We need an AC servo motor with a holding brake and an encoder, for the customer that builds small assembly machines. It drives their axes directly, some of them vertical. They take 10,000 a year and reopen the price every year, so this is a mid-priced motor whose cost has to stand up to those talks. The ratings are 100 W at 3000 rpm on their 200 V drive, 0.318 N m continuous and 0.98 N m peak, with 4500 rpm as the top speed. The drive gives 1.1 A continuous and 3.7 A peak.

It bolts to their existing plate: 54 mm square flange, 50 h7 pilot in a 3 mm deep recess, four M4 screws on a 60 mm circle, put in from the motor side. The shaft is 8 h6 and stands 24 mm out. Their coupling has a set screw 14 mm from the mounting face, and there the shaft sees 150 N sideways, plus 78 N along it. Behind the face we have 150 mm, the cable exits may stand 15 mm off one side, and the motor should stay under 1.3 kg without cables. It runs in 40 °C air on a 250 x 250 x 6 mm aluminium plate, and must meet IP55.

With the power off it has to hold 0.35 N m with no more than 1.5 degrees of play. The drive has 90 V DC for the brake. It expects 2000 lines a turn, an index and commutation signals at 5 V, and a turn count that survives a power cut on its 3.6 V battery. Their cables are 7 mm thick, one for power and brake, one for the encoder. Damaged cables are the usual complaint, so a fitter must be able to change one without taking the motor body apart.

**Design reasoning**

**What the ratings ask for**

The rated torque must come from 1.1 A, and the peak from 3.7 A. The bearings carry 150 N at 14 mm in front of the face. The brake closes without current. The M4 screws go in from behind, so the body needs open corners along its whole length. A 54 mm square with corner grooves of 5 mm radius clears a 7 mm screw head. It also leaves only 25.7 mm from the axis to the groove, which limits everything inside.

**Order along the shaft**

From the front come seal, bearing, motor, brake, rear bearing and encoder. The body is 134 mm long.

| Choice | Alternative | Why it loses |
|---|---|---|
| Coils wound round single teeth, 12 slots and 8 poles | Distributed winding, 24 slots | Each coil spans 13 mm, so its ends rise about 12 mm instead of 5. The motor grows to about 148 mm of the 150 allowed |
| Brake ahead of the rear bearing | Brake behind it | The bearing span falls from 76.5 to about 54 mm, the lining's dust shares a room with the encoder, and the brake leads must pass the rear wall |
| Encoder on its own bearings | Disc on the motor shaft, sensor in the housing | The optical gap is 0.2 mm. Shaft and housing differ by 0.06 mm over 104 mm at 50 K, and the snap ring's groove allows another 0.1 mm |
| Extruded frame between two castings | One deep casting | A core drafted 1.3 degrees loses 1.5 mm of radius over 66 mm. Boring that out cuts through the cast skin where the wall is thinnest |

**Torque from a 46 mm core**

The core is 46 mm across, which leaves 2.7 mm of frame at the grooves and 1.4 mm round the rear O-ring. A 48 mm core would leave 0.4 mm there. The stack has 78 sheets and is 27.3 mm long.

Each phase has four coils of 66 turns. With an estimated 0.9 T in the gap, 1.5 x √2 x 2 x 264 x 0.866 x 0.966 x 0.9 T x 27.3 mm x 13.3 mm gives 0.31 N m/A. That is 0.34 N m at 1.1 A and 1.15 N m at 3.7 A, before saturation. At 4500 rpm the back-EMF is about 85 V between lines, well inside 200 V.

Sixteen magnets sit in two rows offset by 7.5 degrees, which smooths the torque. At 4500 rpm each 1.7 g magnet pulls outward with 4.4 N, held by glue and glass tape. The running gap is 0.35 mm.

**Shaft and bearings**

The front 6000 bearing is fixed and the rear 608 floats against a wave washer. The load sits 21 mm ahead of the front bearing's centre, so that bearing carries 150 x 97.5 / 76.5 = 191 N and the rear one 41 N. The 6000 is rated at about 4.6 kN. Bending under the front bearing is 150 x 21 / 98 mm³ = 32 MPa. The snap ring's notched groove governs: 4 x 150 x 17 / 87 mm³ = 117 MPa, under C45's fatigue limit of about 250 MPa.

**Holding without power**

Four springs, each compressed 3.5 mm, give 60 N together. They press a steel plate on a friction disc between two faces: 2 x 0.35 x 60 N x 13 mm = 0.55 N m. The disc slides on a square hub with 0.06 mm of play (0.63 degrees in all), and the plate's notches add 0.32 degrees. The 90 V coil takes 10 W and pulls an estimated 90 N when hot.

**Encoder**

A glass disc with 2000 lines, an index and commutation tracks runs on two 688 bearings. A flat spring lets the unit follow the shaft's run-out but stops it turning. A ring magnet and two magnetic latches count turns on the battery.

**Cables that change from outside**

Each 7 mm cable ends in one or two plugs that pass through a window under its outlet. Two screws release the outlet; the power cable also has an earth screw. A clamp on the jacket takes the pull, and a rubber grommet seals it. Earth lies in a loop, so it is pulled tight last.

**Keeping water out**

A lip seal, two O-rings, three flat gaskets and two grommets close the motor. The tie screws lie outside the O-rings, so copper washers seal under their heads. Cover and outlets seat on metal stops, which set a 20% squeeze of the gaskets.

**Materials and processes at 10,000 a year**

| Pieces | Material | Process and what it asks |
|---|---|---|
| Front flange, rear housing, encoder cover | Aluminium A380 | Die-cast; draft, even walls, machined seats |
| Frame | Aluminium 6063-T6 | Extruded, cut, turned; one constant section |
| Outlets | Zinc | Die-cast; drafted hoods |
| Gaskets; grommets | NBR | Die-cut sheet; moulded |
| Laminations | Electrical steel M270-35A | Stamped, bonded |
| Slot liners | PET | Creased, cut to length |
| End insulators, brake bobbin | PPS-GF40 | Injection-moulded |
| Shaft | Steel C45 | Turned, milled, seats ground |
| Rotor cores, brake hub, yoke | Sintered steel | Pressed and sintered; bores reamed in cores and hub, yoke faces ground |
| Brake plates, keepers | Steel DC01 | Stamped; brake faces ground |
| Balance plates | Brass C260 | Stamped |
| Friction disc | Bakelite | Pressed, faced, broached |
| Brake spacers; brake springs | Free-cutting steel; spring steel | Turned, ends ground; coiled |
| Labels | PET | Die-cut |
| Encoder mount | Stainless spring steel 301 | Stamped |
| Encoder body; hub | Aluminium 6061-T6; stainless 303 | Turned, milled; hub ground |
| Light ring, encoder cap | PBT-GF30 | Injection-moulded |
| Circuit boards | FR4 | Made and assembled by a board shop |

Bearings, seals, magnets, wire, the snap ring, washers, plugs, screws and optical parts are bought.

**Assembly and service**

1. Wind the stator and shrink it into the heated frame.
2. Fit the front bearing and its keeper in the flange, press the balanced rotor in and fit the snap ring.
3. Lower the stator over the rotor, then add the rear housing with its finished brake and tighten the tie screws.
4. Fit the rear bearing and lip seal, then the power cable.
5. Slide on the encoder, trim it against the winding within 3 degrees each way, and close the cover.
6. Plug in the encoder cable and test.

For service, the encoder cable comes off first; then four screws free the cover and give access to the encoder.

**Check against the brief**

- Continuous and peak torque, 100 W: to be tested. The calculation leaves 6% in hand at rated load, before iron loss and the drag of seal and bearings. If they take over 0.02 N m, the stack needs more sheets.
- 3000 and 4500 rpm on 200 V: met on voltage; running at speed to be tested.
- Mounting and pilot: met. The pilot is 2.5 mm high. Shaft: open. It is 8 mm thick only over its outer 20 mm, and 9 mm behind. The buyer must say whether the coupling stays clear of that, or the seal's seat must become 8 mm.
- 150 mm length: met, 134 mm. Exits within 15 mm: met, 12 mm.
- Under 1.3 kg: met by estimate, 1.15 kg.
- 150 N and 78 N: met on strength; the 6000 bears 0.25 x 1.96 kN = 490 N endwise. An inward push above the washer's 34 N can shift the shaft by the front bearing's play and 0.1 mm at the snap ring. Whether their axes allow that is to be asked; if not, the washer must push with more than 78 N.
- Hold 0.35 N m: 0.55 N m calculated. Linings can fall to a friction of about 0.25. Springs of 50 N together would then hold only 0.33 N m, and a vertical axis could drop its load. With 60 N the brake still holds 2 x 0.25 x 60 N x 13 mm = 0.39 N m. It fails if friction drops below 0.225, or sooner with weak springs. The lining's supplier must guarantee more, or the springs must grow; to be tested.
- Play under 1.5 degrees: met as drawn, 0.95 degrees; hub and disc need tolerances that add under 0.05 mm.
- 90 V brake release: to be tested. Against the springs' 60 N, the coil's estimated 90 N has about 30 N in hand.
- Encoder signals and turn count: not shown, to be tested. The board's latches and controller aren't in the model yet, and its four signal pairs must suit their drive. Unplugging the encoder cable cuts the battery and loses the count: the board needs a backup supply, unless the buyer agrees to home the axis again.
- 40 °C on the plate: copper and brake lose about 34 W (3 x 1.1² x 6.5 ohm + 10 W). The winding should reach about 95 °C; to be tested.
- IP55: to be tested. The 4 mm wide lip seal is a special part.
- 7 mm cables, changed from outside: met by the layout.
- Mid-range cost at 10,000 a year: not costed; parts, tools and assembly must be priced before the talks.

Other weak spots stay open. Only 0.5 mm of metal separates each tie hole from the rear O-ring's bore, so the hole's position needs a tolerance. The rear bearing stands 0.5 mm from the brake, so the shaft's two bearing shoulders are held within 0.05 mm; the housings' lengths need limits too. The winding has no temperature sensor, which leaves overload protection to the drive; the buyer must confirm that it has it.

design.py (build123d, millimetres) builds the pieces and their assembly, and ends with product, the parts list, where each made piece names the folder of its shop programs. Its other words: bodies: what moves as one, the first standing still; joins: how the copies of a body hold; joints: a tree, each at 0 in the pose drawn; after: joints that move first; stops: copies that meet at the end of a range; springs: their two ends; cables: drawn only; order: each copy with the way it comes from, and how far; show: about six seconds of the product at work; stands: false if it is held, hung or bolted down; mounted: what a wall, door or bench holds; carries: the load of its use; yearly: how many are made in a year; spec: the ratings, loads, sizes and flows of such a product; drives: what moves each axis; tools: tool points with their payload; tolerances: datums, sizes and fits that matter, by piece. Part 1 of 3:

FILE: design.py
"""AC servo motor, 100 W, 200 V, 3000 rpm, 54 mm flange, with holding brake and optical encoder."""

from math import atan2, copysign, cos, degrees, dist, hypot, radians, sin, tan

from build123d import *


# A piece's z runs along the shaft toward the rear, x toward the outlets, y up.
# Names that end in _AT are stations: distances behind the mounting face.


def polar(r, angle):
    return r * cos(radians(angle)), r * sin(radians(angle))


def corners(x, y):
    return [(x, y), (-x, y), (-x, -y), (x, -y)]


def mirrored(half):
    return [*half, *((x, -y) for x, y in reversed(half))]


PITCH = {2: 0.4, 2.5: 0.45, 3: 0.5}
CLEAR = {2: 2.2, 2.5: 2.9, 3: 3.4}
RUN_OUT = 2  # pitches of plain hole under a thread
STOCK = 0.5  # machining stock on castings
LEAD_IN = 0.4
DRAFT, CORE_DRAFT = 0.7, 1.3

# Body
SIDE, LENGTH = 54, 134
FACE_W, GROOVE_R, EDGE_R = 33.4, 5, 1.2
FRAME_AT, HOUSING_AT, JOINT_AT, PARTING_AT = 21, 41.5, 87.5, 109
FRAME_L, HOUSING_L = HOUSING_AT - FRAME_AT, JOINT_AT - HOUSING_AT
TIES = corners(12.8, 23.2)
TIE_L, TIE_SEAT_AT, TIE_HOLE, HEAD_BORE, M3_DEPTH = 60, 75, CLEAR[3], 6, 7
TIE_WASHER = (3, 5.5, 0.5)  # the tie holes lie outside the O-rings, so each is sealed under its head
DOWEL, DOWEL_D, DOWEL_L, DOWEL_DEPTH = (-23.5, 12.5), 2, 6, 3.2
DOWEL_SLIP = 2.1  # the dowels are tight in the frame and only clock the castings, which their spigots centre

# Flange: 54 mm servo flange, pilot 50 h7, four M4 on a 60 mm circle
FLANGE_T, FLANGE_CORNERS, FLANGE_BLEND = 5, 71.5, 2
PILOT_D, PILOT_H = 50 - 0.01, 2.5
MOUNT_HOLE, MOUNT_CIRCLE, MOUNT_ANGLES = 4.5, 60, (45, 135, 225, 315)
MOUNTS = [polar(MOUNT_CIRCLE / 2, a) for a in MOUNT_ANGLES]
POCKET_ID, POCKET_OD, POCKET_FLOOR_AT, RIB_W, POCKET_R, POCKET_FLOOR_R, POCKET_DRAFT = 33.5, 45, 1, 7, 1.5, 0.8, 5
SEAL_D, SEAL_W, SEAL_AT, SEAL_LEAD = 26, 4, -2, 0.5  # a springless seal, narrower than the 7 mm of DIN 3760
THROAT_D, BOSS_D, WEB_AT = 22.5, 37, 4.5

# Bearings (bore, outside, inner ring's outside, outer ring's bore, width)
FRONT_BEARING, REAR_BEARING, ENCODER_BEARING = (10, 26, 15.1, 15.7, 8), (8, 22, 12.5, 13.1, 7), (8, 16, 10.6, 11, 5)
FRONT_BEARING_AT = 3
KEEPER_AT = FRONT_BEARING_AT + FRONT_BEARING[4]
WAVE_ID, WAVE_OD, WAVE_H = 15.8, 21.8, 0.5  # the rear bearing floats between this washer and the brake's yoke, which it must not reach
REAR_BEARING_AT = JOINT_AT - WAVE_H - REAR_BEARING[4]
KEEPER_ID, KEEPER_OD, KEEPER_T, KEEPER_DEPTH = 18, 36.6, 1, 5.7
KEEPER_R, KEEPER_ANGLES = 15.5, (45, 165, 285)
KEEPER_SCREWS = [polar(KEEPER_R, a) for a in KEEPER_ANGLES]
SNAP_D, SNAP_T, SNAP_GROOVE = 9.6, 1, 1.1  # DIN 471, 10 x 1

# Stator: 12 slots, 66 turns a tooth, star; 5 ohms a phase; 0.33 N m/A cold, 0.31 with the magnets at 100 C
SLOTS, SHEETS, SHEET_T = 12, 78, 0.35  # the stack is gauged to the nearest sheet
CORE_D, BORE_D, CORE_AT = 46, 27, 18.7
STACK, SLOT_ANGLE = SHEETS * SHEET_T, 360 / SLOTS
TOOTH_W, TOOTH_TIP, SLOT_BACK, SLOT_MOUTH, SLOT_R = 3.5, 14.6, 20.3, 2.2, 0.3
NOTCH_W, NOTCH_DEPTH, CLOCK_PIN_L, CLOCK_PIN_R = DOWEL_D + 0.1, 1, 4, 22.2  # a pin in the frame, under the label, clocks the stack
LINER_T, LINER_R, LINER_LIP = 0.35, 0.2, 13.6  # its lips line the slot's mouth: 2 mm from wire to bare iron
INSULATOR_ID, INSULATOR_OD, INSULATOR_T, INSULATOR_H, INSULATOR_LIP = 27.2, 43.8, 2, 5, 3.6  # 2 mm of creepage under the end turns
GATE_FLAT = INSULATOR_OD / 2 - 0.5  # keeps the gate's vestige clear of the frame
PEG_D, PEG_H, PEG_R, PEG_ANGLES = 1.3, 1.4, 21, (60, 180, 300)
PEGS = [polar(PEG_R, a) for a in PEG_ANGLES]
COIL_FROM, COIL_TO, COIL_GAP = TOOTH_TIP + LINER_T, SLOT_BACK - LINER_T, 0.55  # two gaps are the needle's lane; the wire fills 63% of the rest
COIL_ENDS, COIL_END_D, COIL_HOLE = [(16.5, -2.35), (16.5, 2.35)], 0.4, 0.7
RING_ID, RING_T, RING_NOTCH, PHASE_R, PHASE_PITCH, PHASE_HOLE, PHASE_PIN = 28, 1, 1.5, 20, 3, 1, 0.8
RING_AT = CORE_AT + STACK + INSULATOR_H

# Frame joints: the stack stops on a lip in the frame's nose and is free at the rear; turned spigots centre both castings
SHRINK_D, LIP_D, LIP_T = CORE_D - 0.09, 44.4, 1  # half the grip is left at 100 C
CAST_BORE, RELIEF_D, END_PLAY = CORE_D - 2 * STOCK, CORE_D + 0.3, 1.3
RING_ROOM_D, RING_ROOM_AT = 45.6, RING_AT + RING_T + 2  # keeps the earthed housing clear of the ring's live pads
CORD, GLAND_DEPTH = 1, 0.75
REGISTER_D, FRAME_NOSE_AT = 48, CORE_AT - LIP_T
FRAME_NOSE_D, REGISTER_AT = REGISTER_D - 0.08, FRAME_NOSE_AT - GLAND_DEPTH  # the shrunk-in stack swells the nose by 0.06
GLAND_D, HOUSING_NOSE_H = 48.6, 2
HOUSING_NOSE_D, GLAND_AT = GLAND_D - 0.03, HOUSING_AT - HOUSING_NOSE_H - GLAND_DEPTH

# Rotor: 8 poles in two skewed rows, 0.35 running gap; both cores are keyed and bonded to the shaft
POLES, ROW_L, SKEW = 8, 13.7, 7.5
ROTOR_D, BAND_T, MAGNET_T, MAGNET_EDGE, MAGNET_ARC = 26.3, 0.15, 2.5, 1.2, 40
ROTOR_CORE_D, ROTOR_BORE = ROTOR_D - 2 * (BAND_T + MAGNET_T), 12
POLE_RIB_W, POLE_RIB_H = 0.8, 0.5
ROTOR_KEY_W, ROTOR_KEY_L, ROTOR_KEY_SEAT, ROTOR_KEY_TOP, ROTOR_KEY_AT = 4, 20, 2.5, 1.8, CORE_AT + ROW_L  # DIN 6885
COUNTER_GROOVE = 0.7  # a groove in each core's bore, opposite the key, balances the keyways
BALANCE_D, BALANCE_BORE, BALANCE_T, BALANCE_HOLE, BALANCE_R = 25, ROTOR_BORE + 0.15, 1.5, 2, 9.4
BEARING_PRESS, BOND = 0.007, 0.03

# Brake: 60 N on two faces at 13 mm holds 0.55 N m, and 0.39 if friction falls to 0.25; hot and at 81 V the coil still pulls 90 N
WALL_AT, YOKE_D, YOKE_L, YOKE_BORE, YOKE_SEAT = 79.5, 42, 14, 11.5, 3
WINDOW_ID, WINDOW_OD, WINDOW_DEPTH, LEAD_SLOT = 19, 30.8, 11, 4
BOBBIN_T, WINDING_OD, POTTING_T, TAP_OFF = 0.8, 29.2, 0.3, 2.5  # 0.8 of resin lies between the winding and the yoke
BRAKE_GAP, PRESSURE_T, DISC_T, COVER_PLATE_T = 0.2, 2.8, 3.5, 1.8
DISC_D, DISC_LEAD, COVER_PLATE_D, COVER_PLATE_BORE = 30.8, 0.5, 43, 22  # the spacers keep the loose disc within reach of the lead-ins
YOKE_AT = WALL_AT - YOKE_L
PRESSURE_AT = YOKE_AT - BRAKE_GAP - PRESSURE_T
DISC_AT = PRESSURE_AT - DISC_T
COVER_PLATE_AT = DISC_AT - COVER_PLATE_T
BRAKE_R, SPACER_ANGLES, YOKE_ANGLES = 18, (30, 150, 270), (105, 225, 345)
SPACERS, YOKE_SCREWS = [polar(BRAKE_R, a) for a in SPACER_ANGLES], [polar(BRAKE_R, a) for a in YOKE_ANGLES]
SPRINGS = [polar(BRAKE_R, a) for a in (60, 120, 240, 300)]
SPACER_D, SPACER_BORE, SPACER_L, SPACER_DEPTH = 4.5, 2.7, YOKE_AT - DISC_AT, 4.5
GUIDE_NOTCH, YOKE_SCREW_AT, YOKE_HEAD_BORE, YOKE_DEPTH = SPACER_D + 0.1, 84.5, 5, 6
SPRING_D, SPRING_WIRE, SPRING_COILS, SPRING_FREE, SPRING_HOLE, SPRING_DEPTH = 3.2, 0.5, 7.5, 12.7, 3.4, 9  # working coils; 15 N each, braked
HUB_AF, HUB_R, HUB_L, HUB_BORE, HUB_PLAY, HUB_LEAD, HUB_LAND = 16, 2.5, 8, 10, 0.06, 0.6, 0.2  # under 1 degree of backlash, braked
HUB_AT = PRESSURE_AT - 0.5 - HUB_L
KEY_W, KEY_L, KEY_SEAT, KEY_TOP = 3, 6, 1.8, 1.4  # DIN 6885
KEY_AT = HUB_AT + HUB_L / 2
WALL_POCKET_ID, WALL_POCKET_OD, WALL_POCKET_DEPTH, WALL_RIB_W = 26.5, 40.4, 5, 5.5

# Encoder: optical, 2000 lines, on its own bearings, with a magnetic turn counter; all its parts bear 125 C
SPIGOT_D, SPIGOT_BORE, SPIGOT_H = 46, 37.4, 3.9
LEAF_AT, LEAF_T, LEAF_ID, LEAF_OD, LEAF_PAD, LEAF_R = JOINT_AT + SPIGOT_H, 0.3, 28.4, 36.6, 3.8, 0.3
FOOT_R, LEAF_SCREW_R, LEAF_DEPTH, TRIM = 20.9, 11.3, 5.4, 3  # the feet's arc slots trim the commutation by 3 degrees each way
LEAF_FEET, LEAF_SCREWS = [(0, FOOT_R), (0, -FOOT_R)], [(LEAF_SCREW_R, 0), (-LEAF_SCREW_R, 0)]
ARM_W, ARM_Y, INNER_ARM_L = 0.6, 19.4, 17
LEAF_EAR = [(9.2, 14), (13, 11.5), (10.4, ARM_Y + ARM_W / 2), (9.2, ARM_Y + ARM_W / 2)]
ARM_RELIEF_X, ARM_RELIEF_W, ARM_RELIEF_DEPTH = 8.2, 10, 0.6
ENCODER_AT, ENCODER_D, ENCODER_FLATS, ENCODER_L = LEAF_AT + LEAF_T, 37, 34, 10.5
NOSE_D, NOSE_W, NOSE_H, NECK_D, NECK_H, ENCODER_THROAT = 26.6, 4, 0.7, 17.6, 1, 14
SHIM_ID, SHIM_OD, SHIM_T = 14, 15.9, 0.2  # parts the outer rings, so that the inner rings can be pressed toward each other
ENCODER_BEARING_AT = ENCODER_AT + ENCODER_L + NECK_H - 2 * ENCODER_BEARING[4] - SHIM_T
STACK_R, STACK_ANGLES, LOCK_ANGLES, STACK_SCREW_L, STACK_DEPTH = 15.8, (60, 180, 300), (0, 120, 240), 30, 5.8
STACK_SCREWS, LOCK_SCREWS = ([polar(STACK_R, a) for a in angles] for angles in (STACK_ANGLES, LOCK_ANGLES))
LIGHT_AT, LIGHT_H, PLASTIC_T, POST_D = ENCODER_AT + ENCODER_L, 11, 1.2, 4.8
BEAM, BEAM_D = (0, -11), 4  # lamp, tracks, reticle and sensor lie on this one line
LAMP_D, LAMP_FLANGE, LAMP_CAN, LAMP_H, LAMP_PITCH, LAMP_LEGS = 4.7, (5.4, 0.3), 4.6, 6, 2.54, 3  # TO-46 with lens
LAMP_LIFT, LAMP_POST_H, LAMP_WIRE_HOLE = 1.6, 6, 1.2
LAMP_WIRES, LAMP_PADS = [(-3, -14.7), (3, -14.7)], [(-3, -15.2), (3, -15.2)]
LAMP_POCKET, LAMP_POCKET_D, LAMP_POCKET_DEPTH = (0, -13.2), 8, 6
STUB_AT, STUB_D, STUB_L, STUB_DEPTH = 89, 5, 8, 6
FLAT_X, FLAT_L, DOG_L, DOG_PLAY = 2.7, 1.5, 1.3, 0.03  # a flat in line with the rotor's key takes the hub's dog, one way only
DETECTOR_AT, SENSOR, RETICLE, OPTICAL_GAP = LIGHT_AT + LIGHT_H, (5, 5, 0.9), (4.6, 4.6, 0.5), 0.2  # the two chrome faces look at each other
RETICLE_AT = DETECTOR_AT - SENSOR[2] - RETICLE[2]
GLASS_D, GLASS_BORE, GLASS_T = 26, 11.6, 1
GLASS_AT = RETICLE_AT - OPTICAL_GAP - GLASS_T
COUNTER_MAGNET, COUNTER_R = (7, 11, 1), 6.2
TABLE_D, TABLE_T, HUB_SHOULDER_D, CENTRE_SCREW_AT = 16, 1.5, 10, 108
BOARD_T, BOARD_HOLE, BOARD_GAP = 1.6, 5.5, 4
MAIN_AT = DETECTOR_AT + BOARD_T + BOARD_GAP
STACKER, STACKER_SIZE = (0, 13), (7.7, 3.4)
CAP_AT, CAP_END_AT, CAP_PLAY, CAP_WINDOW, CAP_POST_D = 109.2, 127.2, 0.35, 11, 4

# Sockets face the windows under the outlets, so each finished cable is plugged in from outside: (x, y, z) sizes
SOCKET_WALL, PLUG_PLAY, KEY_RIB = 0.8, 0.05, (1, 0.3)
SOCKET, SOCKET_SIZE, BOARD_PLUG = (15, 0), (5, 8.4, 4.6), (13.5, 6.6, 3)
PHASE_SOCKET, PHASE_SOCKET_SIZE, PHASE_PLUG = (19.2, 0), (4, 10, 2.6), (8, 8.6, 1.7)
BRAKE_SOCKET, BRAKE_SOCKET_SIZE, BRAKE_PLUG, BRAKE_PITCH = (18.5, 0), (5, 6.4, 2.2), (9, 4.8, 1.4), 2

# Cover and gaskets
GASKET_T, SQUEEZE = 1, 0.2
COVER_AT = JOINT_AT + GASKET_T * (1 - SQUEEZE)
COVER_L, COVER_STEP, COVER_EDGE = LENGTH - COVER_AT, 0.4, 0.6
COVER_BORE, COVER_END = SPIGOT_D + 0.3, 2.5
STOP_RIB_R, STOP_RIB_W, STOP_COLLAR_D = 21.6, 6, 4.5  # cover and outlets seat metal on metal, which sets the squeeze
COVER_SCREWS, COVER_SCREW_L, COVER_SEAT_AT = corners(22.8, 12.8), 45, 127

# Outlets: x toward the shaft end, z away from the motor
CABLE_D, CABLE_H, OUTLET_LIFT, OUTLET_DRAFT = 7, 4.3, GASKET_T * (1 - SQUEEZE), 2
SADDLE_W, SADDLE_L, SCREW_SEAT, OUTLET_DEPTH = 8.6, 2.2, 3.8, 4.1
GROMMET_NIP, GROMMET_IN, GROMMET_OUT, COLLAR_W, COLLAR_H, COLLAR_T = 0.15, SADDLE_L + 0.3, 0.6, 10.4, 6.2, 1.3
CLAMP_BORE, CLAMP_D, CLAMP_L, CLAMP_EAR = 6.4, 7.6, 2.5, 2.4  # crimped 0.3 into the jacket
JACKET_IN = GROMMET_IN + COLLAR_T + CLAMP_L
POWER_AT, POWER_H, POWER_FRONT = 48, 11.2, 14
POWER_BASE = mirrored([(POWER_FRONT, 12), (11.5, 14.5), (5.6, 14.5), (4.9, 13.2), (4.2, 14.5), (-3, 14.5), (-7.5, 13.2), (-11.2, 6.6)])
POWER_BASE_H, POWER_RIDGE, POWER_SLOPE = 4.2, -4.8, 45
HOOD_FOOT, HOOD_EAVE, HOOD_ROOF = 9.3, 8.1, 6.3  # half widths: the hood's flanks lean in, and a bevel leads to its roof
HOOD_EAVE_H, HOOD_EDGE = 9.8, 0.6
HIP_X, HIP_TURN, HIP_LEAN = -4.8, 30, 6  # a facet cuts off each rear corner of the hood
POWER_ROOM, OUTLET_WALL = mirrored([(POWER_FRONT - JACKET_IN - 1.5, 6.2), (-5, 6.2), (-9.4, 4.6)]), 1.6
POWER_SCREWS, BOND_BORE = [(0, 10.8), (0, -10.8)], 5.8
BOND_WASHER = (2.7, 5.5, 0.4)  # toothed, on bare spot faces: both screws earth the power outlet
BOND_SEAT = SCREW_SEAT - BOND_WASHER[2]
POWER_WINDOW_AT, POWER_WINDOW, PORT_R = 54.6, (10.6, 6), 1.5
GASKET_RELIEF, GASKET_RELIEFS = (7, 4), mirrored([(8.5, 10)])  # give the rubber ahead of the screws room to bulge, so that the outlet seats level
EARTH_AT, LUG_T, LUG_TAG, LUG_H, LUG_TURN = 48, 0.5, 4.7, 3.6, 60
SIGNAL_AT, SIGNAL_H, SIGNAL_MOUTH, SIGNAL_TILT = 122.6, 10.4, (9.6, 2.5), 13
BARREL_X, BARREL_D, BARREL_H, BARREL_R, BARREL_LEAN = 3, 26, 9.6, 6.5, 8  # a round body with rounded shoulders, flat at the back and at the mouth
SIGNAL_BACK, BACK_LEAN = -4.6, 4
CHIN, CHIN_TURN = (11, -3.6), -30  # a third flat, below the mouth
FACET, FACET_D, FACET_FRONT, FACET_TILT, FACET_LEAN = (3.6, -0.4), 16.6, 6.6, 24, 15  # the flat crown, one step above the barrel
SIGNAL_SCREWS, PAN_BORE, PAN_RUN = [(0, 9), (0, -9)], 5.4, 0.8  # each recess runs out through the barrel's side, where a rim would be too thin to fill
MOUTH_LIP, MOUTH_LIP_W, MOUTH_LIP_OFF, MOUTH_LIP_R = 0.8, 14, 1.2, 6
SIGNAL_WINDOW_AT, SIGNAL_WINDOW, SIGNAL_TUNNEL = MAIN_AT + BOARD_T + SOCKET_SIZE[2] / 2, (11, 4.6), 11.8  # the plug clears the window at both ends of the trim
RATING_LABEL, RATING_AT, APPROVAL_LABEL, APPROVAL_AT, APPROVAL_OFF, LABEL_T = (33, 21), 31, (19, 14.3), 111, 3.3, 0.1

# Cables as they lie, in the product's frame
PHASE_D, BRAKE_LEAD_D, QUAD_D, CORE_BEND, PLUG_L, PLUG_H, PLUG_PITCH = 1.3, 1, 1.1, 4, 28, 10, 4.14
POWER_RUN = [(-26.5, -36.5, 27), (-23.2, -46.8, 27), (-27.4, -61.6, 27), (-41.5, -74.5, 27), (-60, -83, 27), (-84, -91, 27), (-100, -96, 26),
             (-140, -106, 14), (-180, -112, PLUG_H / 2)]
SIGNAL_RUN = [(-104.5, -33.5, 31), (-95.5, -36.6, 31), (-87.5, -43.6, 31), (-81.7, -51.6, 30), (-79, -60, 29), (-82, -66.7, 28), (-88.5, -72.5, 27),
              (-98.5, -75.5, 26), (-120, -77.5, 24), (-155, -78, 13), (-190, -78, PLUG_H / 2)]

# Shaft: end 8 h6 x 24
SHAFT_D, SHAFT_OUT, SEAL_LAND_D, SEAL_LAND_AT = 8, 24, 9, -4
DIMPLE_AT, DIMPLE_D, SHAFT_TURN, SHAFT_CHAMFER = -14, 3.4, 47, 0.3
COLLAR_D, JOURNAL_AT = 14, 0.4
RADIAL_LOAD, AXIAL_LOAD = 150, 78
# (diameter, from, to, ground)
SHAFT_STEPS = [
    (SHAFT_D - 0.005, -SHAFT_OUT, SEAL_LAND_AT, True),
    (SEAL_LAND_D, SEAL_LAND_AT, JOURNAL_AT, True),
    (FRONT_BEARING[0] + BEARING_PRESS, JOURNAL_AT, KEEPER_AT, True),
    (COLLAR_D, KEEPER_AT, CORE_AT - BALANCE_T, False),
    (ROTOR_BORE - BOND, CORE_AT - BALANCE_T, HUB_AT, True),
    (HUB_BORE - BOND, HUB_AT, PRESSURE_AT, True),
    (HUB_BORE - 0.2, PRESSURE_AT, REAR_BEARING_AT, False),
    (REAR_BEARING[0] + BEARING_PRESS, REAR_BEARING_AT, STUB_AT, True),
    (STUB_D - 0.02, STUB_AT, STUB_AT + STUB_L, True),
]

UP, DOWN = (Align.CENTER, Align.CENTER, Align.MIN), (Align.CENTER, Align.CENTER, Align.MAX)
OUTWARD = (Align.MIN, Align.CENTER)
FLIP = Rot(180, 0, 0)


# ---------------------------------------------------------------- shared sketches and features

def lean(length, angle=DRAFT):
    return length * tan(radians(angle))


def plan(points):
    with BuildSketch() as s:
        with BuildLine():
            Polyline(*points, close=True)
        make_face()
    return s.sketch


def section(points):
    """Half a round piece, to revolve about z: (diameter, z) or (diameter, z, corner radius)."""
    with BuildSketch(Plane.YZ) as s:
        with BuildLine():
            Polyline(*[(p[0] / 2, p[1]) for p in points], close=True)
        make_face()
        for d, z, r in (p for p in points if len(p) == 3):
            fillet(s.vertices().sort_by_distance((d / 2, z, 0))[0], r)
    return s.sketch


def to_axis(points):
    return section([(0, points[0][1]), *points, (0, points[-1][1])])


def grooved(z, length, angle=0, inset=0, seat=False, step=0):
    """The grooved square, drafted away from z. With seat, the outlet side has no draft."""
    half, land = SIDE / 2 - inset, FACE_W / 2 - inset + step
    start = (Plane.XY if length > 0 else Plane.YX).offset(z if length > 0 else -z)
    with BuildPart() as p:
        with BuildSketch(start):
            Rectangle(2 * land, 2 * half)
            Rectangle(2 * half, 2 * land)
        extrude(amount=abs(length))
        if angle:
            draft([f for f in p.faces().filter_by(Axis.Z, reverse=True) if not (seat and f.center().X > half - 1)], start, angle)
        for radius, inner in ((EDGE_R, False), (GROOVE_R, True)):
            lengthwise = [e for e in p.edges() if abs(e.tangent_at().Z) > 0.9]
            near = (land, land) if inner else (land, half)
            fillet([e for e in lengthwise if dist(sorted((abs(e.center().X), abs(e.center().Y))), near) < 1], radius)
    return p.part


def ribbed_pockets(mouth, floor, inside, outside, rib, angles):
    """Curved pockets between radial ribs; they open toward the front."""
    start = Plane.XY.offset(mouth)
    with BuildPart() as p:
        with BuildSketch(start) as s:
            with Locations(Rot(0, 0, angles[0])):
                Circle(outside / 2)
                Circle(inside / 2, mode=Mode.SUBTRACT)
                with PolarLocations(0, len(angles)):
                    Rectangle(SIDE, rib, align=OUTWARD, mode=Mode.SUBTRACT)
            fillet(s.vertices(), POCKET_R)
        extrude(amount=floor - mouth)
    return [drafted_pocket(pocket, start) for pocket in p.solids()]


def drafted_pocket(pocket, mouth):
    with BuildPart() as p:
        add(pocket)
        draft(p.faces().filter_by(Axis.Z, reverse=True), mouth, POCKET_DRAFT)
        fillet(p.edges().group_by(Axis.Z)[-1], POCKET_FLOOR_R)
    return p.part


def flank(point, turn, angle):
    """A plane through the point that faces the way of turn and leans in by the angle."""
    return Plane(Pos(*point) * Rot(0, 0, turn) * Rot(0, 90 - angle, 0))


def from_rear(points, z):
    return Locations(*[Pos(x, y, z) for x, y in points])


def from_front(points, z=0):
    return Locations(*[Pos(x, y, z) * FLIP for x, y in points])


def from_side(points):
    """Places (y, z) on the outlet side."""
    return Locations(*[Pos(SIDE / 2, y, z) * Rot(0, 90, 0) for y, z in points])


def drilled(d, depth):
    Cylinder(d / 2, depth, align=DOWN, mode=Mode.SUBTRACT)


def cored(d, depth, draft=OUTLET_DRAFT):
    """A cast or moulded hole, d across at its floor."""
    Cone(d / 2, d / 2 + lean(depth, draft), depth, align=DOWN, mode=Mode.SUBTRACT)


def window(size, z):
    """A cored opening in the outlet side."""
    with BuildPart() as p:
        with BuildSketch(Plane.YZ.offset(SIDE / 2)):
            with Locations((0, z)):
                RectangleRounded(*size, PORT_R)
        extrude(amount=-SIDE_WALL, taper=OUTLET_DRAFT)
    return p.part


def tapped(size, depth):
    drilled(size, depth)
    drilled(size - PITCH[size], depth + RUN_OUT * PITCH[size])


def reamed(d, depth):
    drilled(d, depth)
    drilled(d - 0.2, depth + 0.6)


def tube(inside, outside, length):
    with BuildPart() as p:
        Cylinder(outside / 2, length, align=UP)
        Hole(inside / 2)
    return p.part


# ---------------------------------------------------------------- housings

# Turned contours, (diameter, z), from the open end inward
PILOT_TURN = [(PILOT_D - 2 * LEAD_IN, -PILOT_H), (PILOT_D, LEAD_IN - PILOT_H), (PILOT_D, 0), (FLANGE_CORNERS + 2, 0)]
SEAL_BORE = [(SEAL_D + 2 * SEAL_LEAD, -PILOT_H), (SEAL_D, SEAL_LEAD - PILOT_H), (SEAL_D, SEAL_AT + SEAL_W), (THROAT_D, SEAL_AT + SEAL_W)]
FLANGE_REGISTER = [(REGISTER_D + 0.6, FRAME_AT), (REGISTER_D, FRAME_AT - 0.3), (REGISTER_D, REGISTER_AT), (CAST_BORE - 1, REGISTER_AT)]
FLANGE_BORE = [(FRONT_BEARING[1] + 2 * LEAD_IN, KEEPER_AT), (FRONT_BEARING[1], KEEPER_AT - LEAD_IN), (FRONT_BEARING[1], FRONT_BEARING_AT),
               (THROAT_D, FRONT_BEARING_AT), (THROAT_D, POCKET_FLOOR_AT)]
WALL_Z, RELIEF_Z, RING_ROOM_Z = WALL_AT - HOUSING_AT, CORE_AT + STACK + END_PLAY - HOUSING_AT, RING_ROOM_AT - HOUSING_AT
HOUSING_NOSE = [(HOUSING_NOSE_D - 0.4, -HOUSING_NOSE_H), (HOUSING_NOSE_D, LEAD_IN - HOUSING_NOSE_H), (HOUSING_NOSE_D, 0), (SIDE + 12, 0)]
HOUSING_RELIEF = [(RELIEF_D + 0.4, -HOUSING_NOSE_H), (RELIEF_D, LEAD_IN - HOUSING_NOSE_H), (RELIEF_D, RELIEF_Z),
                  (RING_ROOM_D, RELIEF_Z + (RELIEF_D - RING_ROOM_D) / 2), (RING_ROOM_D, RING_ROOM_Z), (CAST_BORE - 1, RING_ROOM_Z)]
HOUSING_BORE = [(YOKE_D + 0.1 + 2 * LEAD_IN, WALL_Z - YOKE_SEAT), (YOKE_D + 0.1, WALL_Z - YOKE_SEAT + LEAD_IN), (YOKE_D + 0.1, WALL_Z),
                (REAR_BEARING[1], WALL_Z), (REAR_BEARING[1], HOUSING_L + 1)]
SPIGOT_TURN = [(SPIGOT_D - 0.6, HOUSING_L + SPIGOT_H), (SPIGOT_D, HOUSING_L + SPIGOT_H - 0.3), (SPIGOT_D, HOUSING_L), (SIDE + 12, HOUSING_L)]
KEEPER_RECESS = [(SPIGOT_BORE, HOUSING_L + SPIGOT_H), (SPIGOT_BORE, HOUSING_L), (REAR_BEARING[1] + 2 * LEAD_IN, HOUSING_L),
                 (REAR_BEARING[1] - 2, HOUSING_L - LEAD_IN - 1)]
FRAME_NOSE_Z, LIP_Z, GLAND_Z, CLOCK_PIN_Z = (station - FRAME_AT for station in (FRAME_NOSE_AT, CORE_AT, GLAND_AT, RATING_AT))
FRAME_NOSE = [(FRAME_NOSE_D - 0.4, FRAME_NOSE_Z), (FRAME_NOSE_D, FRAME_NOSE_Z + LEAD_IN), (FRAME_NOSE_D, 0)]
FRAME_BORE = [(GLAND_D + 0.3, FRAME_L), (GLAND_D, FRAME_L - 0.3), (GLAND_D, GLAND_Z), (SHRINK_D + 0.6, GLAND_Z), (SHRINK_D, GLAND_Z - 0.3),
              (SHRINK_D, LIP_Z), (LIP_D, LIP_Z), (LIP_D, FRAME_NOSE_Z)]
# Cored rooms, as cast
HOUSING_ROOM = [(CAST_BORE - 2 * lean(z, CORE_DRAFT), z) for z in (-HOUSING_NOSE_H - STOCK, WALL_Z - YOKE_SEAT)]
COVER_ROOM = [(COVER_BORE + 0.6, 0), (COVER_BORE, 0.3), (COVER_BORE - 2 * lean(COVER_L - COVER_END, CORE_DRAFT), COVER_L - COVER_END, 1.5)]
# Holes in the outlet side, (y, z)
POWER_TAPS = [(y, POWER_AT - HOUSING_AT) for _, y in POWER_SCREWS]
EARTH_TAP = [(0, EARTH_AT - HOUSING_AT)]
SIGNAL_TAPS = [(y, SIGNAL_AT - COVER_AT) for _, y in SIGNAL_SCREWS]
SIDE_WALL = 8.5


def front_flange_casting():
    with BuildPart() as p:
        with BuildSketch(Plane.XY.offset(-STOCK)):
            Rectangle(SIDE, SIDE)
        extrude(amount=FLANGE_T + STOCK, taper=DRAFT)
        revolve(to_axis([(FLANGE_CORNERS, -STOCK), (FLANGE_CORNERS - 0.3, FLANGE_T)]), Axis.Z, mode=Mode.INTERSECT)
        fillet([e for e in p.edges() if abs(e.tangent_at().Z) > 0.9], FLANGE_BLEND)
        add(grooved(FLANGE_T, FRAME_AT + STOCK - FLANGE_T, DRAFT, lean(FLANGE_T + STOCK)))
        with from_front([(0, 0)], -STOCK):
            Cone(PILOT_D / 2 + STOCK, PILOT_D / 2 + STOCK - lean(PILOT_H, 3), PILOT_H, align=UP)
        seat, throat = FRONT_BEARING[1] - 2 * STOCK, THROAT_D - 2 * STOCK
        revolve(to_axis([(SEAL_D - 2 * STOCK, -PILOT_H - STOCK), (SEAL_D - 3 * STOCK, SEAL_AT + SEAL_W - STOCK, 0.8),
                         (throat - 0.3, SEAL_AT + SEAL_W - STOCK), (throat, FRONT_BEARING_AT + STOCK),
                         (seat - 0.6, FRONT_BEARING_AT + STOCK, 0.8), (seat, KEEPER_AT + STOCK), (BOSS_D, KEEPER_AT + STOCK),
                         (BOSS_D + 0.8, WEB_AT, 1), (CAST_BORE - 1.1, WEB_AT, 1), (CAST_BORE - 0.2, REGISTER_AT + STOCK),
                         (REGISTER_D - 2 * STOCK - 0.4, REGISTER_AT + STOCK), (REGISTER_D - 2 * STOCK, FRAME_AT + STOCK)]), Axis.Z, mode=Mode.SUBTRACT)
        add(ribbed_pockets(-PILOT_H - STOCK, POCKET_FLOOR_AT, POCKET_ID, POCKET_OD, RIB_W, MOUNT_ANGLES), mode=Mode.SUBTRACT)
    return p.part


def make_front_flange():
    with BuildPart() as p:
        add(front_flange_casting())
        split(bisect_by=Plane.XY.offset(-PILOT_H))
        split(bisect_by=Plane.XY.offset(FRAME_AT), keep=Keep.BOTTOM)
        revolve(section([*PILOT_TURN, (PILOT_TURN[-1][0], -PILOT_H)]), Axis.Z, mode=Mode.SUBTRACT)
        with from_front([(0, 0)], KEEPER_AT):
            drilled(BOSS_D + 2, 2 * STOCK)
        for contour in (SEAL_BORE, FLANGE_REGISTER, FLANGE_BORE):
            revolve(to_axis(contour), Axis.Z, mode=Mode.SUBTRACT)
        with from_front(MOUNTS):
            drilled(MOUNT_HOLE, FLANGE_T)
        with from_rear(TIES, FRAME_AT):
            tapped(3, M3_DEPTH)
        with from_rear(KEEPER_SCREWS, KEEPER_AT):
            tapped(2.5, KEEPER_DEPTH)
        with from_rear([DOWEL], FRAME_AT):
            reamed(DOWEL_SLIP, DOWEL_DEPTH)
    return p.part


def make_frame():
    with BuildPart() as p:
        add(grooved(0, FRAME_L))
        revolve(to_axis(FRAME_NOSE), Axis.Z)
        revolve(to_axis(FRAME_BORE), Axis.Z, mode=Mode.SUBTRACT)
        with Locations(Pos(0, SIDE / 2, CLOCK_PIN_Z) * Rot(-90, 0, 0)):
            drilled(DOWEL_D, SIDE_WALL)  # reamed through
        with from_front(TIES):
            drilled(TIE_HOLE, FRAME_L)
        for end in (from_front([DOWEL]), from_rear([DOWEL], FRAME_L)):
            with end:
                reamed(DOWEL_D, DOWEL_DEPTH)
    return p.part


def rear_housing_casting():
    end, seat = HOUSING_L + STOCK, WALL_Z - YOKE_SEAT
    with BuildPart() as p:
        add(grooved(end, -end - STOCK, DRAFT, seat=True))
        with from_rear([(0, 0)], end):
            Cone(SPIGOT_D / 2 + STOCK, SPIGOT_D / 2 + STOCK - lean(SPIGOT_H, 3), SPIGOT_H, align=UP)
        with GridLocations(2 * ARM_RELIEF_X, 0, 2, 1), Locations((0, 0, HOUSING_L + SPIGOT_H - ARM_RELIEF_DEPTH)):
            Box(ARM_RELIEF_W, SIDE, SPIGOT_H, align=UP, mode=Mode.SUBTRACT)  # frees the arms of the encoder's mount
        with from_front([(0, 0)], -STOCK):
            Cone(HOUSING_NOSE_D / 2 + 0.4, HOUSING_NOSE_D / 2 + 0.4 - lean(HOUSING_NOSE_H, 3), HOUSING_NOSE_H, align=UP)
        bore = REAR_BEARING[1] - 2 * STOCK
        revolve(to_axis([*HOUSING_ROOM, (YOKE_D - 0.8, seat), (YOKE_D - 1.1, WALL_Z - STOCK), (bore, WALL_Z - STOCK), (bore - 0.6, end),
                         (SPIGOT_BORE - 1.4, end, 0.8), (SPIGOT_BORE - 1, end + SPIGOT_H)]), Axis.Z, mode=Mode.SUBTRACT)
        add(ribbed_pockets(WALL_Z - STOCK, WALL_Z + WALL_POCKET_DEPTH, WALL_POCKET_ID, WALL_POCKET_OD, WALL_RIB_W, KEEPER_ANGLES + YOKE_ANGLES), mode=Mode.SUBTRACT)
        with from_rear(TIES, end):
            cored(HEAD_BORE - 1.6, JOINT_AT - TIE_SEAT_AT, 3)
        with from_rear(COVER_SCREWS, end):
            cored(1.9, M3_DEPTH + 1, 1.5)
        add(window(POWER_WINDOW, POWER_WINDOW_AT - HOUSING_AT), mode=Mode.SUBTRACT)
    return p.part


def make_rear_housing():
    with BuildPart() as p:
        add(rear_housing_casting())
        split(bisect_by=Plane.XY.offset(-HOUSING_NOSE_H))
        revolve(section([*HOUSING_NOSE, (HOUSING_NOSE[-1][0], -HOUSING_NOSE_H)]), Axis.Z, mode=Mode.SUBTRACT)
        split(bisect_by=Plane.XY.offset(HOUSING_L + SPIGOT_H), keep=Keep.BOTTOM)
        revolve(section([*SPIGOT_TURN, (SPIGOT_TURN[-1][0], HOUSING_L + SPIGOT_H)]), Axis.Z, mode=Mode.SUBTRACT)
        for contour in (HOUSING_RELIEF, HOUSING_BORE, KEEPER_RECESS):
            revolve(to_axis(contour), Axis.Z, mode=Mode.SUBTRACT)
        with from_rear(TIES, HOUSING_L):
            drilled(TIE_HOLE, HOUSING_L)
            drilled(HEAD_BORE, JOINT_AT - TIE_SEAT_AT)
        with from_rear(COVER_SCREWS, HOUSING_L):
            tapped(3, M3_DEPTH)
        with from_rear(KEEPER_SCREWS, HOUSING_L):
            drilled(2.5, JOINT_AT - WALL_AT)  # tapped through
        with from_rear(YOKE_SCREWS, HOUSING_L + SPIGOT_H):
            drilled(YOKE_HEAD_BORE, LEAF_AT - YOKE_SCREW_AT)
            drilled(CLEAR[2.5], LEAF_AT - WALL_AT)
        with from_rear(LEAF_FEET, HOUSING_L + SPIGOT_H):
            tapped(2, LEAF_DEPTH)
        with from_front([DOWEL]):
            reamed(DOWEL_SLIP, DOWEL_DEPTH)
        with from_side(POWER_TAPS):
            tapped(2.5, OUTLET_DEPTH)
        with from_side(EARTH_TAP):
            drilled(3, SIDE_WALL)  # tapped through
    return p.part


def stop_rib():
    """Runs down the cover's bore and lands on the spigot's face."""
    with BuildPart() as p:
        with BuildSketch(Plane.XY.offset(LEAF_AT - COVER_AT)):
            with Locations((STOP_RIB_R, 0)):
                Rectangle(2, STOP_RIB_W, align=OUTWARD)
        extrude(amount=LENGTH - COVER_END / 2 - LEAF_AT)
        draft(p.faces().filter_by(Axis.Z, reverse=True).sort_by(Axis.X)[:-1], Plane.XY.offset(LEAF_AT - COVER_AT), -CORE_DRAFT)
    return p.part


def encoder_cover_casting():
    parting, rib = PARTING_AT - COVER_AT, stop_rib()
    with BuildPart() as p:
        add(grooved(parting, COVER_L - parting, DRAFT, seat=True, step=COVER_STEP))
        fillet(p.edges().group_by(Axis.Z)[-1], COVER_EDGE)
        add(grooved(parting, -parting, DRAFT, seat=True))
        revolve(to_axis(COVER_ROOM).rotate(Axis.Z, MOUNT_ANGLES[0]), Axis.Z, mode=Mode.SUBTRACT)
        with PolarLocations(0, len(MOUNT_ANGLES), MOUNT_ANGLES[0]):
            add(rib)
        add(window(SIGNAL_WINDOW, SIGNAL_WINDOW_AT - COVER_AT), mode=Mode.SUBTRACT)
    return p.part


def make_encoder_cover():
    with BuildPart() as p:
        add(encoder_cover_casting())
        with from_rear(COVER_SCREWS, COVER_L):
            drilled(CLEAR[3], COVER_L)
            drilled(HEAD_BORE, LENGTH - COVER_SEAT_AT)
        with from_side(SIGNAL_TAPS):
            tapped(2.5, OUTLET_DEPTH)
    return p.part


def make_cover_gasket():
    with BuildPart() as p:
        add(grooved(0, GASKET_T))
        Hole(SPIGOT_D / 2)
        with Locations(*COVER_SCREWS):
            Hole(CLEAR[3] / 2)
    return p.part


def label(size):
    with BuildPart() as p:
        with BuildSketch():
            RectangleRounded(*size, 1)
        extrude(amount=LABEL_T)
    return p.part


def make_rating_label():
    return label(RATING_LABEL)


def make_approval_label():
    return label(APPROVAL_LABEL)


# ---------------------------------------------------------------- cable outlets

def saddle(x, grow=0):
    """The arch that holds a grommet, across the cable at x."""
    r = SADDLE_W / 2 + grow
    y, z = polar(r, OUTLET_DRAFT)
    foot = y + lean(CABLE_H + z, OUTLET_DRAFT)
    with BuildSketch(Plane.YZ.offset(x)) as s:
        with BuildLine():
            Polyline((-y, CABLE_H + z), (-foot, 0), (foot, 0), (y, CABLE_H + z))
            ThreePointArc((y, CABLE_H + z), (0, CABLE_H + r), (-y, CABLE_H + z))
        make_face()
    return s.sketch


def hood(outline, height, ridge, slope, radius):
    """A drafted block whose roof falls away behind the ridge."""
    with BuildPart() as p:
        extrude(outline, height, taper=OUTLET_DRAFT)
        fillet(p.faces().sort_by(Axis.Z)[-1].edges(), radius)
        split(bisect_by=Plane(Pos(ridge, 0, height) * Rot(0, -slope, 0)), keep=Keep.BOTTOM)
    return p.part


def power_hood():
    with BuildPart() as p:
        with BuildSketch(Plane.YZ):
            half = [(HOOD_FOOT, POWER_BASE_H), (HOOD_EAVE, HOOD_EAVE_H), (HOOD_ROOF, POWER_H)]
            Polygon(*half, *((-y, z) for y, z in reversed(half)), align=None)
        extrude(amount=SIDE / 2, both=True)
        split(bisect_by=flank((POWER_FRONT, 0), 0, OUTLET_DRAFT), keep=Keep.BOTTOM)
        chamfer(p.faces().sort_by(Axis.X)[-1].edges().sort_by(Axis.Z)[1:], HOOD_EDGE)
        split(bisect_by=flank((POWER_RIDGE, 0, POWER_H), 180, 90 - POWER_SLOPE), keep=Keep.BOTTOM)
        for side in (-1, 1):
            split(bisect_by=flank((HIP_X, side * HOOD_FOOT, POWER_BASE_H), side * (90 + HIP_TURN), HIP_LEAN), keep=Keep.BOTTOM)
        extrude(plan(POWER_BASE), POWER_H, taper=OUTLET_DRAFT, mode=Mode.INTERSECT)
    return p.part


def outlet_screw_holes(points):
    with from_rear(points, 0):
        Cone(STOP_COLLAR_D / 2, STOP_COLLAR_D / 2 + lean(OUTLET_LIFT, OUTLET_DRAFT), OUTLET_LIFT, align=DOWN)
    with from_front(points, -OUTLET_LIFT):
        cored(CLEAR[2.5], SCREW_SEAT + OUTLET_LIFT, DRAFT)


def collar_notches(points):
    with Locations(*[(x, y + copysign(3, y)) for x, y in points]):
        SlotCenterToCenter(6, STOP_COLLAR_D + 0.4, rotation=90, mode=Mode.SUBTRACT)


def cable_way(length):
    """The tunnel behind a mouth at x = 0, with the pocket that holds the grommet's collar and the clamp's ears both ways."""
    with BuildPart() as p:
        extrude(saddle(-length), length + 1)
        split(bisect_by=Plane(Pos(-length, 0, 0) * Rot(0, 90 + 2 * OUTLET_DRAFT, 0)))
        with BuildSketch():
            with Locations((-(GROMMET_IN + JACKET_IN) / 2, 0)):
                Rectangle(JACKET_IN - GROMMET_IN + 0.6, COLLAR_W + 0.6)
        extrude(amount=COLLAR_H, taper=OUTLET_DRAFT)
    return p.part


def power_room():
    with BuildPart() as p:
        add(hood(plan(POWER_ROOM), POWER_H - OUTLET_WALL, POWER_RIDGE + 0.7, POWER_SLOPE, 0.5))
        add(Pos(POWER_FRONT, 0) * cable_way(POWER_FRONT))
    return p.part


def power_outlet_casting():
    with BuildPart() as p:
        extrude(plan(POWER_BASE), POWER_BASE_H, taper=OUTLET_DRAFT)
        add(power_hood())
        add(power_room(), mode=Mode.SUBTRACT)
        with from_rear(POWER_SCREWS, POWER_H):
            cored(BOND_BORE, POWER_H - SCREW_SEAT)  # each recess runs up the hood's flank as a scallop
        outlet_screw_holes(POWER_SCREWS)
    return p.part


def make_power_outlet():
    with BuildPart() as p:
        add(power_outlet_casting())
        with from_rear(POWER_SCREWS, SCREW_SEAT):
            drilled(BOND_BORE, SCREW_SEAT - BOND_SEAT)
    return p.part


MOUTH = Pos(*SIGNAL_MOUTH) * Rot(0, 0, SIGNAL_TILT)


def mouth_lip():
    """A raised arch round the encoder cable's mouth."""
    with BuildPart() as p:
        with BuildSketch():
            with Locations((-MOUTH_LIP, MOUTH_LIP_OFF)):
                Rectangle(4 * MOUTH_LIP, MOUTH_LIP_W)
        extrude(amount=BARREL_H, taper=OUTLET_DRAFT)
        fillet(p.edges().group_by(Axis.Z)[-1].filter_by(Axis.X), MOUTH_LIP_R)
    return p.part


def barrel():
    """The encoder outlet's body: a rounded barrel that steps up to a flat facet."""
    root = BARREL_R / 2
    with BuildPart() as facet:
        with from_rear([FACET], SIGNAL_H):
            Cone(FACET_D / 2 + lean(root, FACET_LEAN), FACET_D / 2, root, align=DOWN)
        front = Vector(*FACET, SIGNAL_H) + Vector(polar(FACET_FRONT, FACET_TILT))
        split(bisect_by=flank(front, FACET_TILT, FACET_LEAN), keep=Keep.BOTTOM)
    with BuildPart() as p:
        with Locations((BARREL_X, 0)):
            Cone(BARREL_D / 2, BARREL_D / 2 - lean(BARREL_H, BARREL_LEAN), BARREL_H, align=UP)
        fillet(p.edges().sort_by(Axis.Z)[-1], BARREL_R)
        add(facet.part)
        split(bisect_by=flank((SIGNAL_BACK, 0), 180, BACK_LEAN), keep=Keep.BOTTOM)
        split(bisect_by=flank(SIGNAL_MOUTH, SIGNAL_TILT, OUTLET_DRAFT), keep=Keep.BOTTOM)
        split(bisect_by=flank(CHIN, CHIN_TURN, OUTLET_DRAFT), keep=Keep.BOTTOM)
    return p.part


def make_encoder_outlet():
    with BuildPart() as p:
        add(barrel())
        add(MOUTH * mouth_lip())
        add(MOUTH * cable_way(SIGNAL_TUNNEL), mode=Mode.SUBTRACT)
        with BuildSketch(Plane.XY.offset(SCREW_SEAT)):
            with Locations(*[(x, y + copysign(PAN_RUN / 2, y)) for x, y in SIGNAL_SCREWS]):
                SlotCenterToCenter(PAN_RUN, PAN_BORE, rotation=90)
        extrude(amount=SIGNAL_H, taper=-OUTLET_DRAFT, mode=Mode.SUBTRACT)
        outlet_screw_holes(SIGNAL_SCREWS)
    return p.part


def make_grommet():
    """Seals the cable; its collar lies between the cable's clamp and the outlet's front wall."""
    with BuildPart() as p:
        extrude(saddle(-COLLAR_T, GROMMET_NIP), COLLAR_T + GROMMET_IN + GROMMET_OUT)
        Box(COLLAR_T, COLLAR_W, COLLAR_H, align=(Align.MAX, Align.CENTER, Align.MIN))
        with Locations(Pos(0, 0, CABLE_H) * Rot(0, 90, 0)):
            Hole(CABLE_D / 2 - GROMMET_NIP)
    return p.part


def make_power_gasket():
    with BuildPart() as p:
        with BuildSketch():
            add(plan(POWER_BASE))
            back, front = POWER_AT - POWER_WINDOW_AT - POWER_WINDOW[1] / 2, POWER_AT - EARTH_AT + LUG_TAG
            with Locations(((back + front) / 2, 0)):
                RectangleRounded(front - back, POWER_WINDOW[0], PORT_R, mode=Mode.SUBTRACT)
            with Locations(*GASKET_RELIEFS):
                RectangleRounded(*GASKET_RELIEF, PORT_R, mode=Mode.SUBTRACT)
            collar_notches(POWER_SCREWS)
        extrude(amount=GASKET_T)
    return p.part


def make_encoder_gasket():
    foot = barrel().faces().sort_by(Axis.Z)[0]
    with BuildPart() as p:
        with BuildSketch():
            add(-foot)
            collar_notches(SIGNAL_SCREWS)
            with Locations((SIGNAL_AT - SIGNAL_WINDOW_AT, 0)):
                RectangleRounded(*SIGNAL_WINDOW, PORT_R, rotation=90, mode=Mode.SUBTRACT)
        extrude(amount=GASKET_T)
    return p.part


# ---------------------------------------------------------------- stator

def along_slot(u, across):
    """How far out a slot is at that distance across from its middle line, level with u on the tooth beside it."""
    return (u - across * sin(radians(SLOT_ANGLE / 2))) / cos(radians(SLOT_ANGLE / 2))

def stator_pattern(inside, outside, teeth=True):
    """Back ring and tooth tips, joined by the teeth."""
    flats = dict(side_count=SLOTS, major_radius=False, rotation=SLOT_ANGLE / 2)
    with BuildSketch() as s:
        Circle(outside / 2)
        RegularPolygon(SLOT_BACK, **flats, mode=Mode.SUBTRACT)
        RegularPolygon(TOOTH_TIP, **flats)
        if teeth:
            with PolarLocations(0, SLOTS):
                Rectangle(SLOT_BACK + 0.5, TOOTH_W, align=OUTWARD)
            fillet([v for v in s.vertices() if round(degrees(atan2(v.Y, v.X)), 3) % (SLOT_ANGLE / 2)], SLOT_R)
        with PolarLocations(0, SLOTS, SLOT_ANGLE / 2):
            Rectangle(TOOTH_TIP + 2, SLOT_MOUTH, align=OUTWARD, mode=Mode.SUBTRACT)
        tip = hypot(along_slot(TOOTH_TIP, SLOT_MOUTH / 2), SLOT_MOUTH / 2)
        fillet([v for v in s.vertices() if abs(hypot(v.X, v.Y) - tip) < 0.001], SLOT_R)
        Circle(inside / 2, mode=Mode.SUBTRACT)
    return s.sketch


def make_stator_lamination():
    with BuildPart() as p:
        extrude(stator_pattern(BORE_D, CORE_D), SHEET_T)
        with BuildSketch():
            with Locations((0, CORE_D / 2)):
                RectangleRounded(NOTCH_W, 2 * NOTCH_DEPTH, 0.2)  # clocks the sheets on the stacking mandrel and in the frame
        extrude(amount=SHEET_T, mode=Mode.SUBTRACT)
    return p.part


def make_end_insulator():
    with BuildPart() as p:
        extrude(stator_pattern(INSULATOR_ID, INSULATOR_OD), INSULATOR_T)
        extrude(stator_pattern(INSULATOR_ID, INSULATOR_OD, teeth=False), INSULATOR_H)
        with from_rear([(0, 0)], INSULATOR_H):
            drilled(COIL_FROM + COIL_TO, INSULATOR_H - INSULATOR_LIP)
        with from_rear(PEGS, INSULATOR_H):
            Cone(PEG_D / 2, PEG_D / 2 - 0.1, PEG_H, align=UP)
        split(bisect_by=flank((GATE_FLAT, 0), 0, DRAFT), keep=Keep.BOTTOM)
    return p.part


# The film's middle line: out through the slot's mouth, behind one tooth's tip, up that tooth, across the back of the slot and down the next
LINER_FROM, LINER_SIDE, LINER_BACK, LINER_MOUTH = TOOTH_TIP + LINER_T / 2, (TOOTH_W + LINER_T) / 2, SLOT_BACK - LINER_T / 2, (SLOT_MOUTH - LINER_T) / 2
LINER_PATH = mirrored([(LINER_LIP, -LINER_MOUTH), (along_slot(LINER_FROM, LINER_MOUTH), -LINER_MOUTH),
                       *(tuple(Vector(u, LINER_SIDE).rotate(Axis.Z, -SLOT_ANGLE / 2))[:2] for u in (LINER_FROM, LINER_BACK))])
LINER_PATH.insert(4, (along_slot(LINER_BACK, 0), 0))
LINER_L = STACK + 2 * INSULATOR_T


def make_slot_liner():
    with BuildPart() as p:
        with BuildSketch():
            with BuildLine():
                FilletPolyline(*LINER_PATH, radius=LINER_R + LINER_T / 2)
            trace(line_width=LINER_T)
        extrude(amount=LINER_L, dir=(0, 0, 1))
    return p.part


def make_coil():
    """Sixty-six turns round one tooth, with both wire ends; z = 0 is the middle of the stack."""
    half, crease = TOOTH_W / 2 + LINER_T, 0.6 * LINER_R
    with BuildPart() as p:
        for u in (COIL_FROM, COIL_TO):
            build = lean(u, SLOT_ANGLE / 2) - COIL_GAP - half
            with BuildSketch(Plane.YZ.offset(u)):
                RectangleRounded(2 * (half + build), LINER_L + 2 * build, build + 0.5)
        loft(ruled=True)
        tooth = mirrored([(COIL_TO, half + crease), (COIL_TO - crease, half), (COIL_FROM + crease, half), (COIL_FROM, half + crease)])
        extrude(plan(tooth), LINER_L / 2, both=True, mode=Mode.SUBTRACT)
        with Locations(*COIL_ENDS):
            Cylinder(COIL_END_D / 2, STACK / 2 + INSULATOR_H + RING_T + 0.6, align=UP)
    return p.part


COIL_PADS = [[tuple(Vector(*end).rotate(Axis.Z, k * SLOT_ANGLE))[:2] for end in COIL_ENDS] for k in range(SLOTS)]
PHASE_PADS = [(PHASE_R, side * PHASE_PITCH) for side in (-1, 0, 1)]


def make_connection_ring():
    with BuildPart() as p:
        add(tube(RING_ID, INSULATOR_OD, RING_T))
        with PolarLocations(PEG_R + 1, len(PEGS), PEG_ANGLES[0]):
            Box(2, RING_NOTCH, 2 * RING_T, mode=Mode.SUBTRACT)
        with Locations(*PEGS):
            Hole(RING_NOTCH / 2)
        with Locations(*(pad for pair in COIL_PADS for pad in pair)):
            Hole(COIL_HOLE / 2)
        with Locations(*PHASE_PADS):
            Hole(PHASE_HOLE / 2)
    return p.part


# ---------------------------------------------------------------- rotor

def shaft_contour(grinding_stock=0):
    """(diameter, station) from tip to tail. Every shoulder has a lead-in chamfer; a low one is all chamfer."""
    steps, points = [(0, None, -SHAFT_OUT, False), *SHAFT_STEPS, (0, None, None, False)], []
    for front, rear in zip(steps, steps[1:]):
        z, way = front[2], 1 if rear[0] > front[0] else -1
        (small, low), (large, high) = [(step[0], grinding_stock * step[3]) for step in (front, rear)[::way]]
        if large - small > 4 * SHAFT_CHAMFER:
            shoulder = [(small + 2 * low, z), (large - 2 * SHAFT_CHAMFER, z), (large + 2 * high, z + way * (SHAFT_CHAMFER + high))]
        else:
            shoulder = [(small + 2 * low, z + way * low), (large + 2 * high, z + way * ((large - small) / 2 + high))]
        points += shoulder[::way]
    return points[1:-1]


# (seat's diameter, station, length, width, depth)
KEYSEATS = [(ROTOR_BORE, ROTOR_KEY_AT, ROTOR_KEY_L, ROTOR_KEY_W, ROTOR_KEY_SEAT), (HUB_BORE, KEY_AT, KEY_L, KEY_W, KEY_SEAT)]


def make_shaft():
    with BuildPart() as p:
        revolve(to_axis(shaft_contour()), Axis.Z)
        with Locations((0, 0, FRONT_BEARING_AT - SNAP_GROOVE)):
            add(tube(SNAP_D, COLLAR_D, SNAP_GROOVE), mode=Mode.SUBTRACT)
        with from_rear([(0, 0)], STUB_AT + STUB_L):
            tapped(2.5, STUB_DEPTH)
        for d, station, length, width, depth in KEYSEATS:
            with BuildSketch(Plane.YZ.offset(d / 2 - depth)):
                with Locations((0, station)):
                    SlotOverall(length, width, rotation=90)
            extrude(amount=width, mode=Mode.SUBTRACT)
        with Locations((FLAT_X, 0, STUB_AT)):
            Box(SHAFT_D, SHAFT_D, FLAT_L, align=(*OUTWARD, Align.MAX), mode=Mode.SUBTRACT)
        with Locations(Pos(SHAFT_D / 2, 0, DIMPLE_AT) * Rot(0, 90, 0)):
            Cone(0, DIMPLE_D / 2, lean(DIMPLE_D / 2, 30), align=DOWN, mode=Mode.SUBTRACT)  # seat for a coupling's set screw
    return p.part


def rotor_core_compact(bore):
    """The keyway lies half the skew off a pole: one core is turned end for end, and the rows stand the whole skew apart."""
    with BuildPart() as p:
        with BuildSketch():
            Circle(ROTOR_CORE_D / 2)
            with PolarLocations(ROTOR_CORE_D / 2, POLES, 180 / POLES + SKEW / 2):
                Rectangle(2 * POLE_RIB_H, POLE_RIB_W)
            Circle(bore / 2, mode=Mode.SUBTRACT)
            Rectangle(ROTOR_BORE / 2 + ROTOR_KEY_TOP, ROTOR_KEY_W, align=OUTWARD, mode=Mode.SUBTRACT)
            Rectangle(ROTOR_BORE / 2 + COUNTER_GROOVE, ROTOR_KEY_W, align=(Align.MAX, Align.CENTER), mode=Mode.SUBTRACT)
        extrude(amount=ROW_L)
    return p.part


def make_rotor_core():
    with BuildPart() as p:
        add(rotor_core_compact(ROTOR_BORE))
        for end in (from_front([(0, 0)]), from_rear([(0, 0)], ROW_L)):
            with end:
                cored(ROTOR_BORE, LEAD_IN, 45)
    return p.part


def make_magnet():
    r = ROTOR_CORE_D / 2
    feet, edges = ([polar(radius, a) for a in (-MAGNET_ARC / 2, MAGNET_ARC / 2)] for radius in (r + BOND, r + MAGNET_EDGE))
    with BuildPart() as p:
        with BuildSketch():
            with BuildLine():
                ThreePointArc(edges[0], (r + MAGNET_T, 0), edges[1])
                Line(edges[1], feet[1])
                ThreePointArc(feet[1], (r + BOND, 0), feet[0])
                Line(feet[0], edges[0])
            make_face()
        extrude(amount=ROW_L)
    return p.part


def make_balance_plate():
    with BuildPart() as p:
        add(tube(BALANCE_BORE, BALANCE_D, BALANCE_T))
        with PolarLocations(BALANCE_R, POLES):
            Hole(BALANCE_HOLE / 2)  # take balancing putty
    return p.part


def make_bearing_keeper():
    with BuildPart() as p:
        add(tube(KEEPER_ID, KEEPER_OD, KEEPER_T))
        with Locations(*KEEPER_SCREWS):
            Hole(CLEAR[2.5] / 2)
    return p.part


# ---------------------------------------------------------------- brake

def brake_yoke_compact(stock=0):
    with BuildPart() as p:
        revolve(section([(YOKE_BORE, -stock), (WINDOW_ID, -stock), (WINDOW_ID, WINDOW_DEPTH), (WINDOW_OD, WINDOW_DEPTH), (WINDOW_OD, -stock),
                         (YOKE_D, -stock), (YOKE_D, YOKE_L + stock), (YOKE_BORE, YOKE_L + stock)]), Axis.Z)
        with Locations((BRAKE_R, 0, WINDOW_DEPTH)):
            Box(YOKE_D - WINDING_OD, LEAD_SLOT, YOKE_L, align=DOWN, mode=Mode.SUBTRACT)
    return p.part


def make_brake_yoke():
    with BuildPart() as p:
        add(brake_yoke_compact())
        with from_front(SPRINGS):
            drilled(SPRING_HOLE, SPRING_DEPTH)
        with from_front(SPACERS):
            tapped(2.5, SPACER_DEPTH)
        with from_rear(YOKE_SCREWS, YOKE_L):
            tapped(2.5, YOKE_DEPTH)
    return p.part


BOBBIN_ID, BOBBIN_OD, BOBBIN_L = WINDOW_ID + 0.3, WINDING_OD + 0.5, WINDOW_DEPTH - 0.5
BOBBIN_AT = YOKE_AT + WINDOW_DEPTH - BOBBIN_L
COIL_TAPS = [(side * BRAKE_PITCH / 2, BOBBIN_L / 2 + side * TAP_OFF) for side in (-1, 1)]
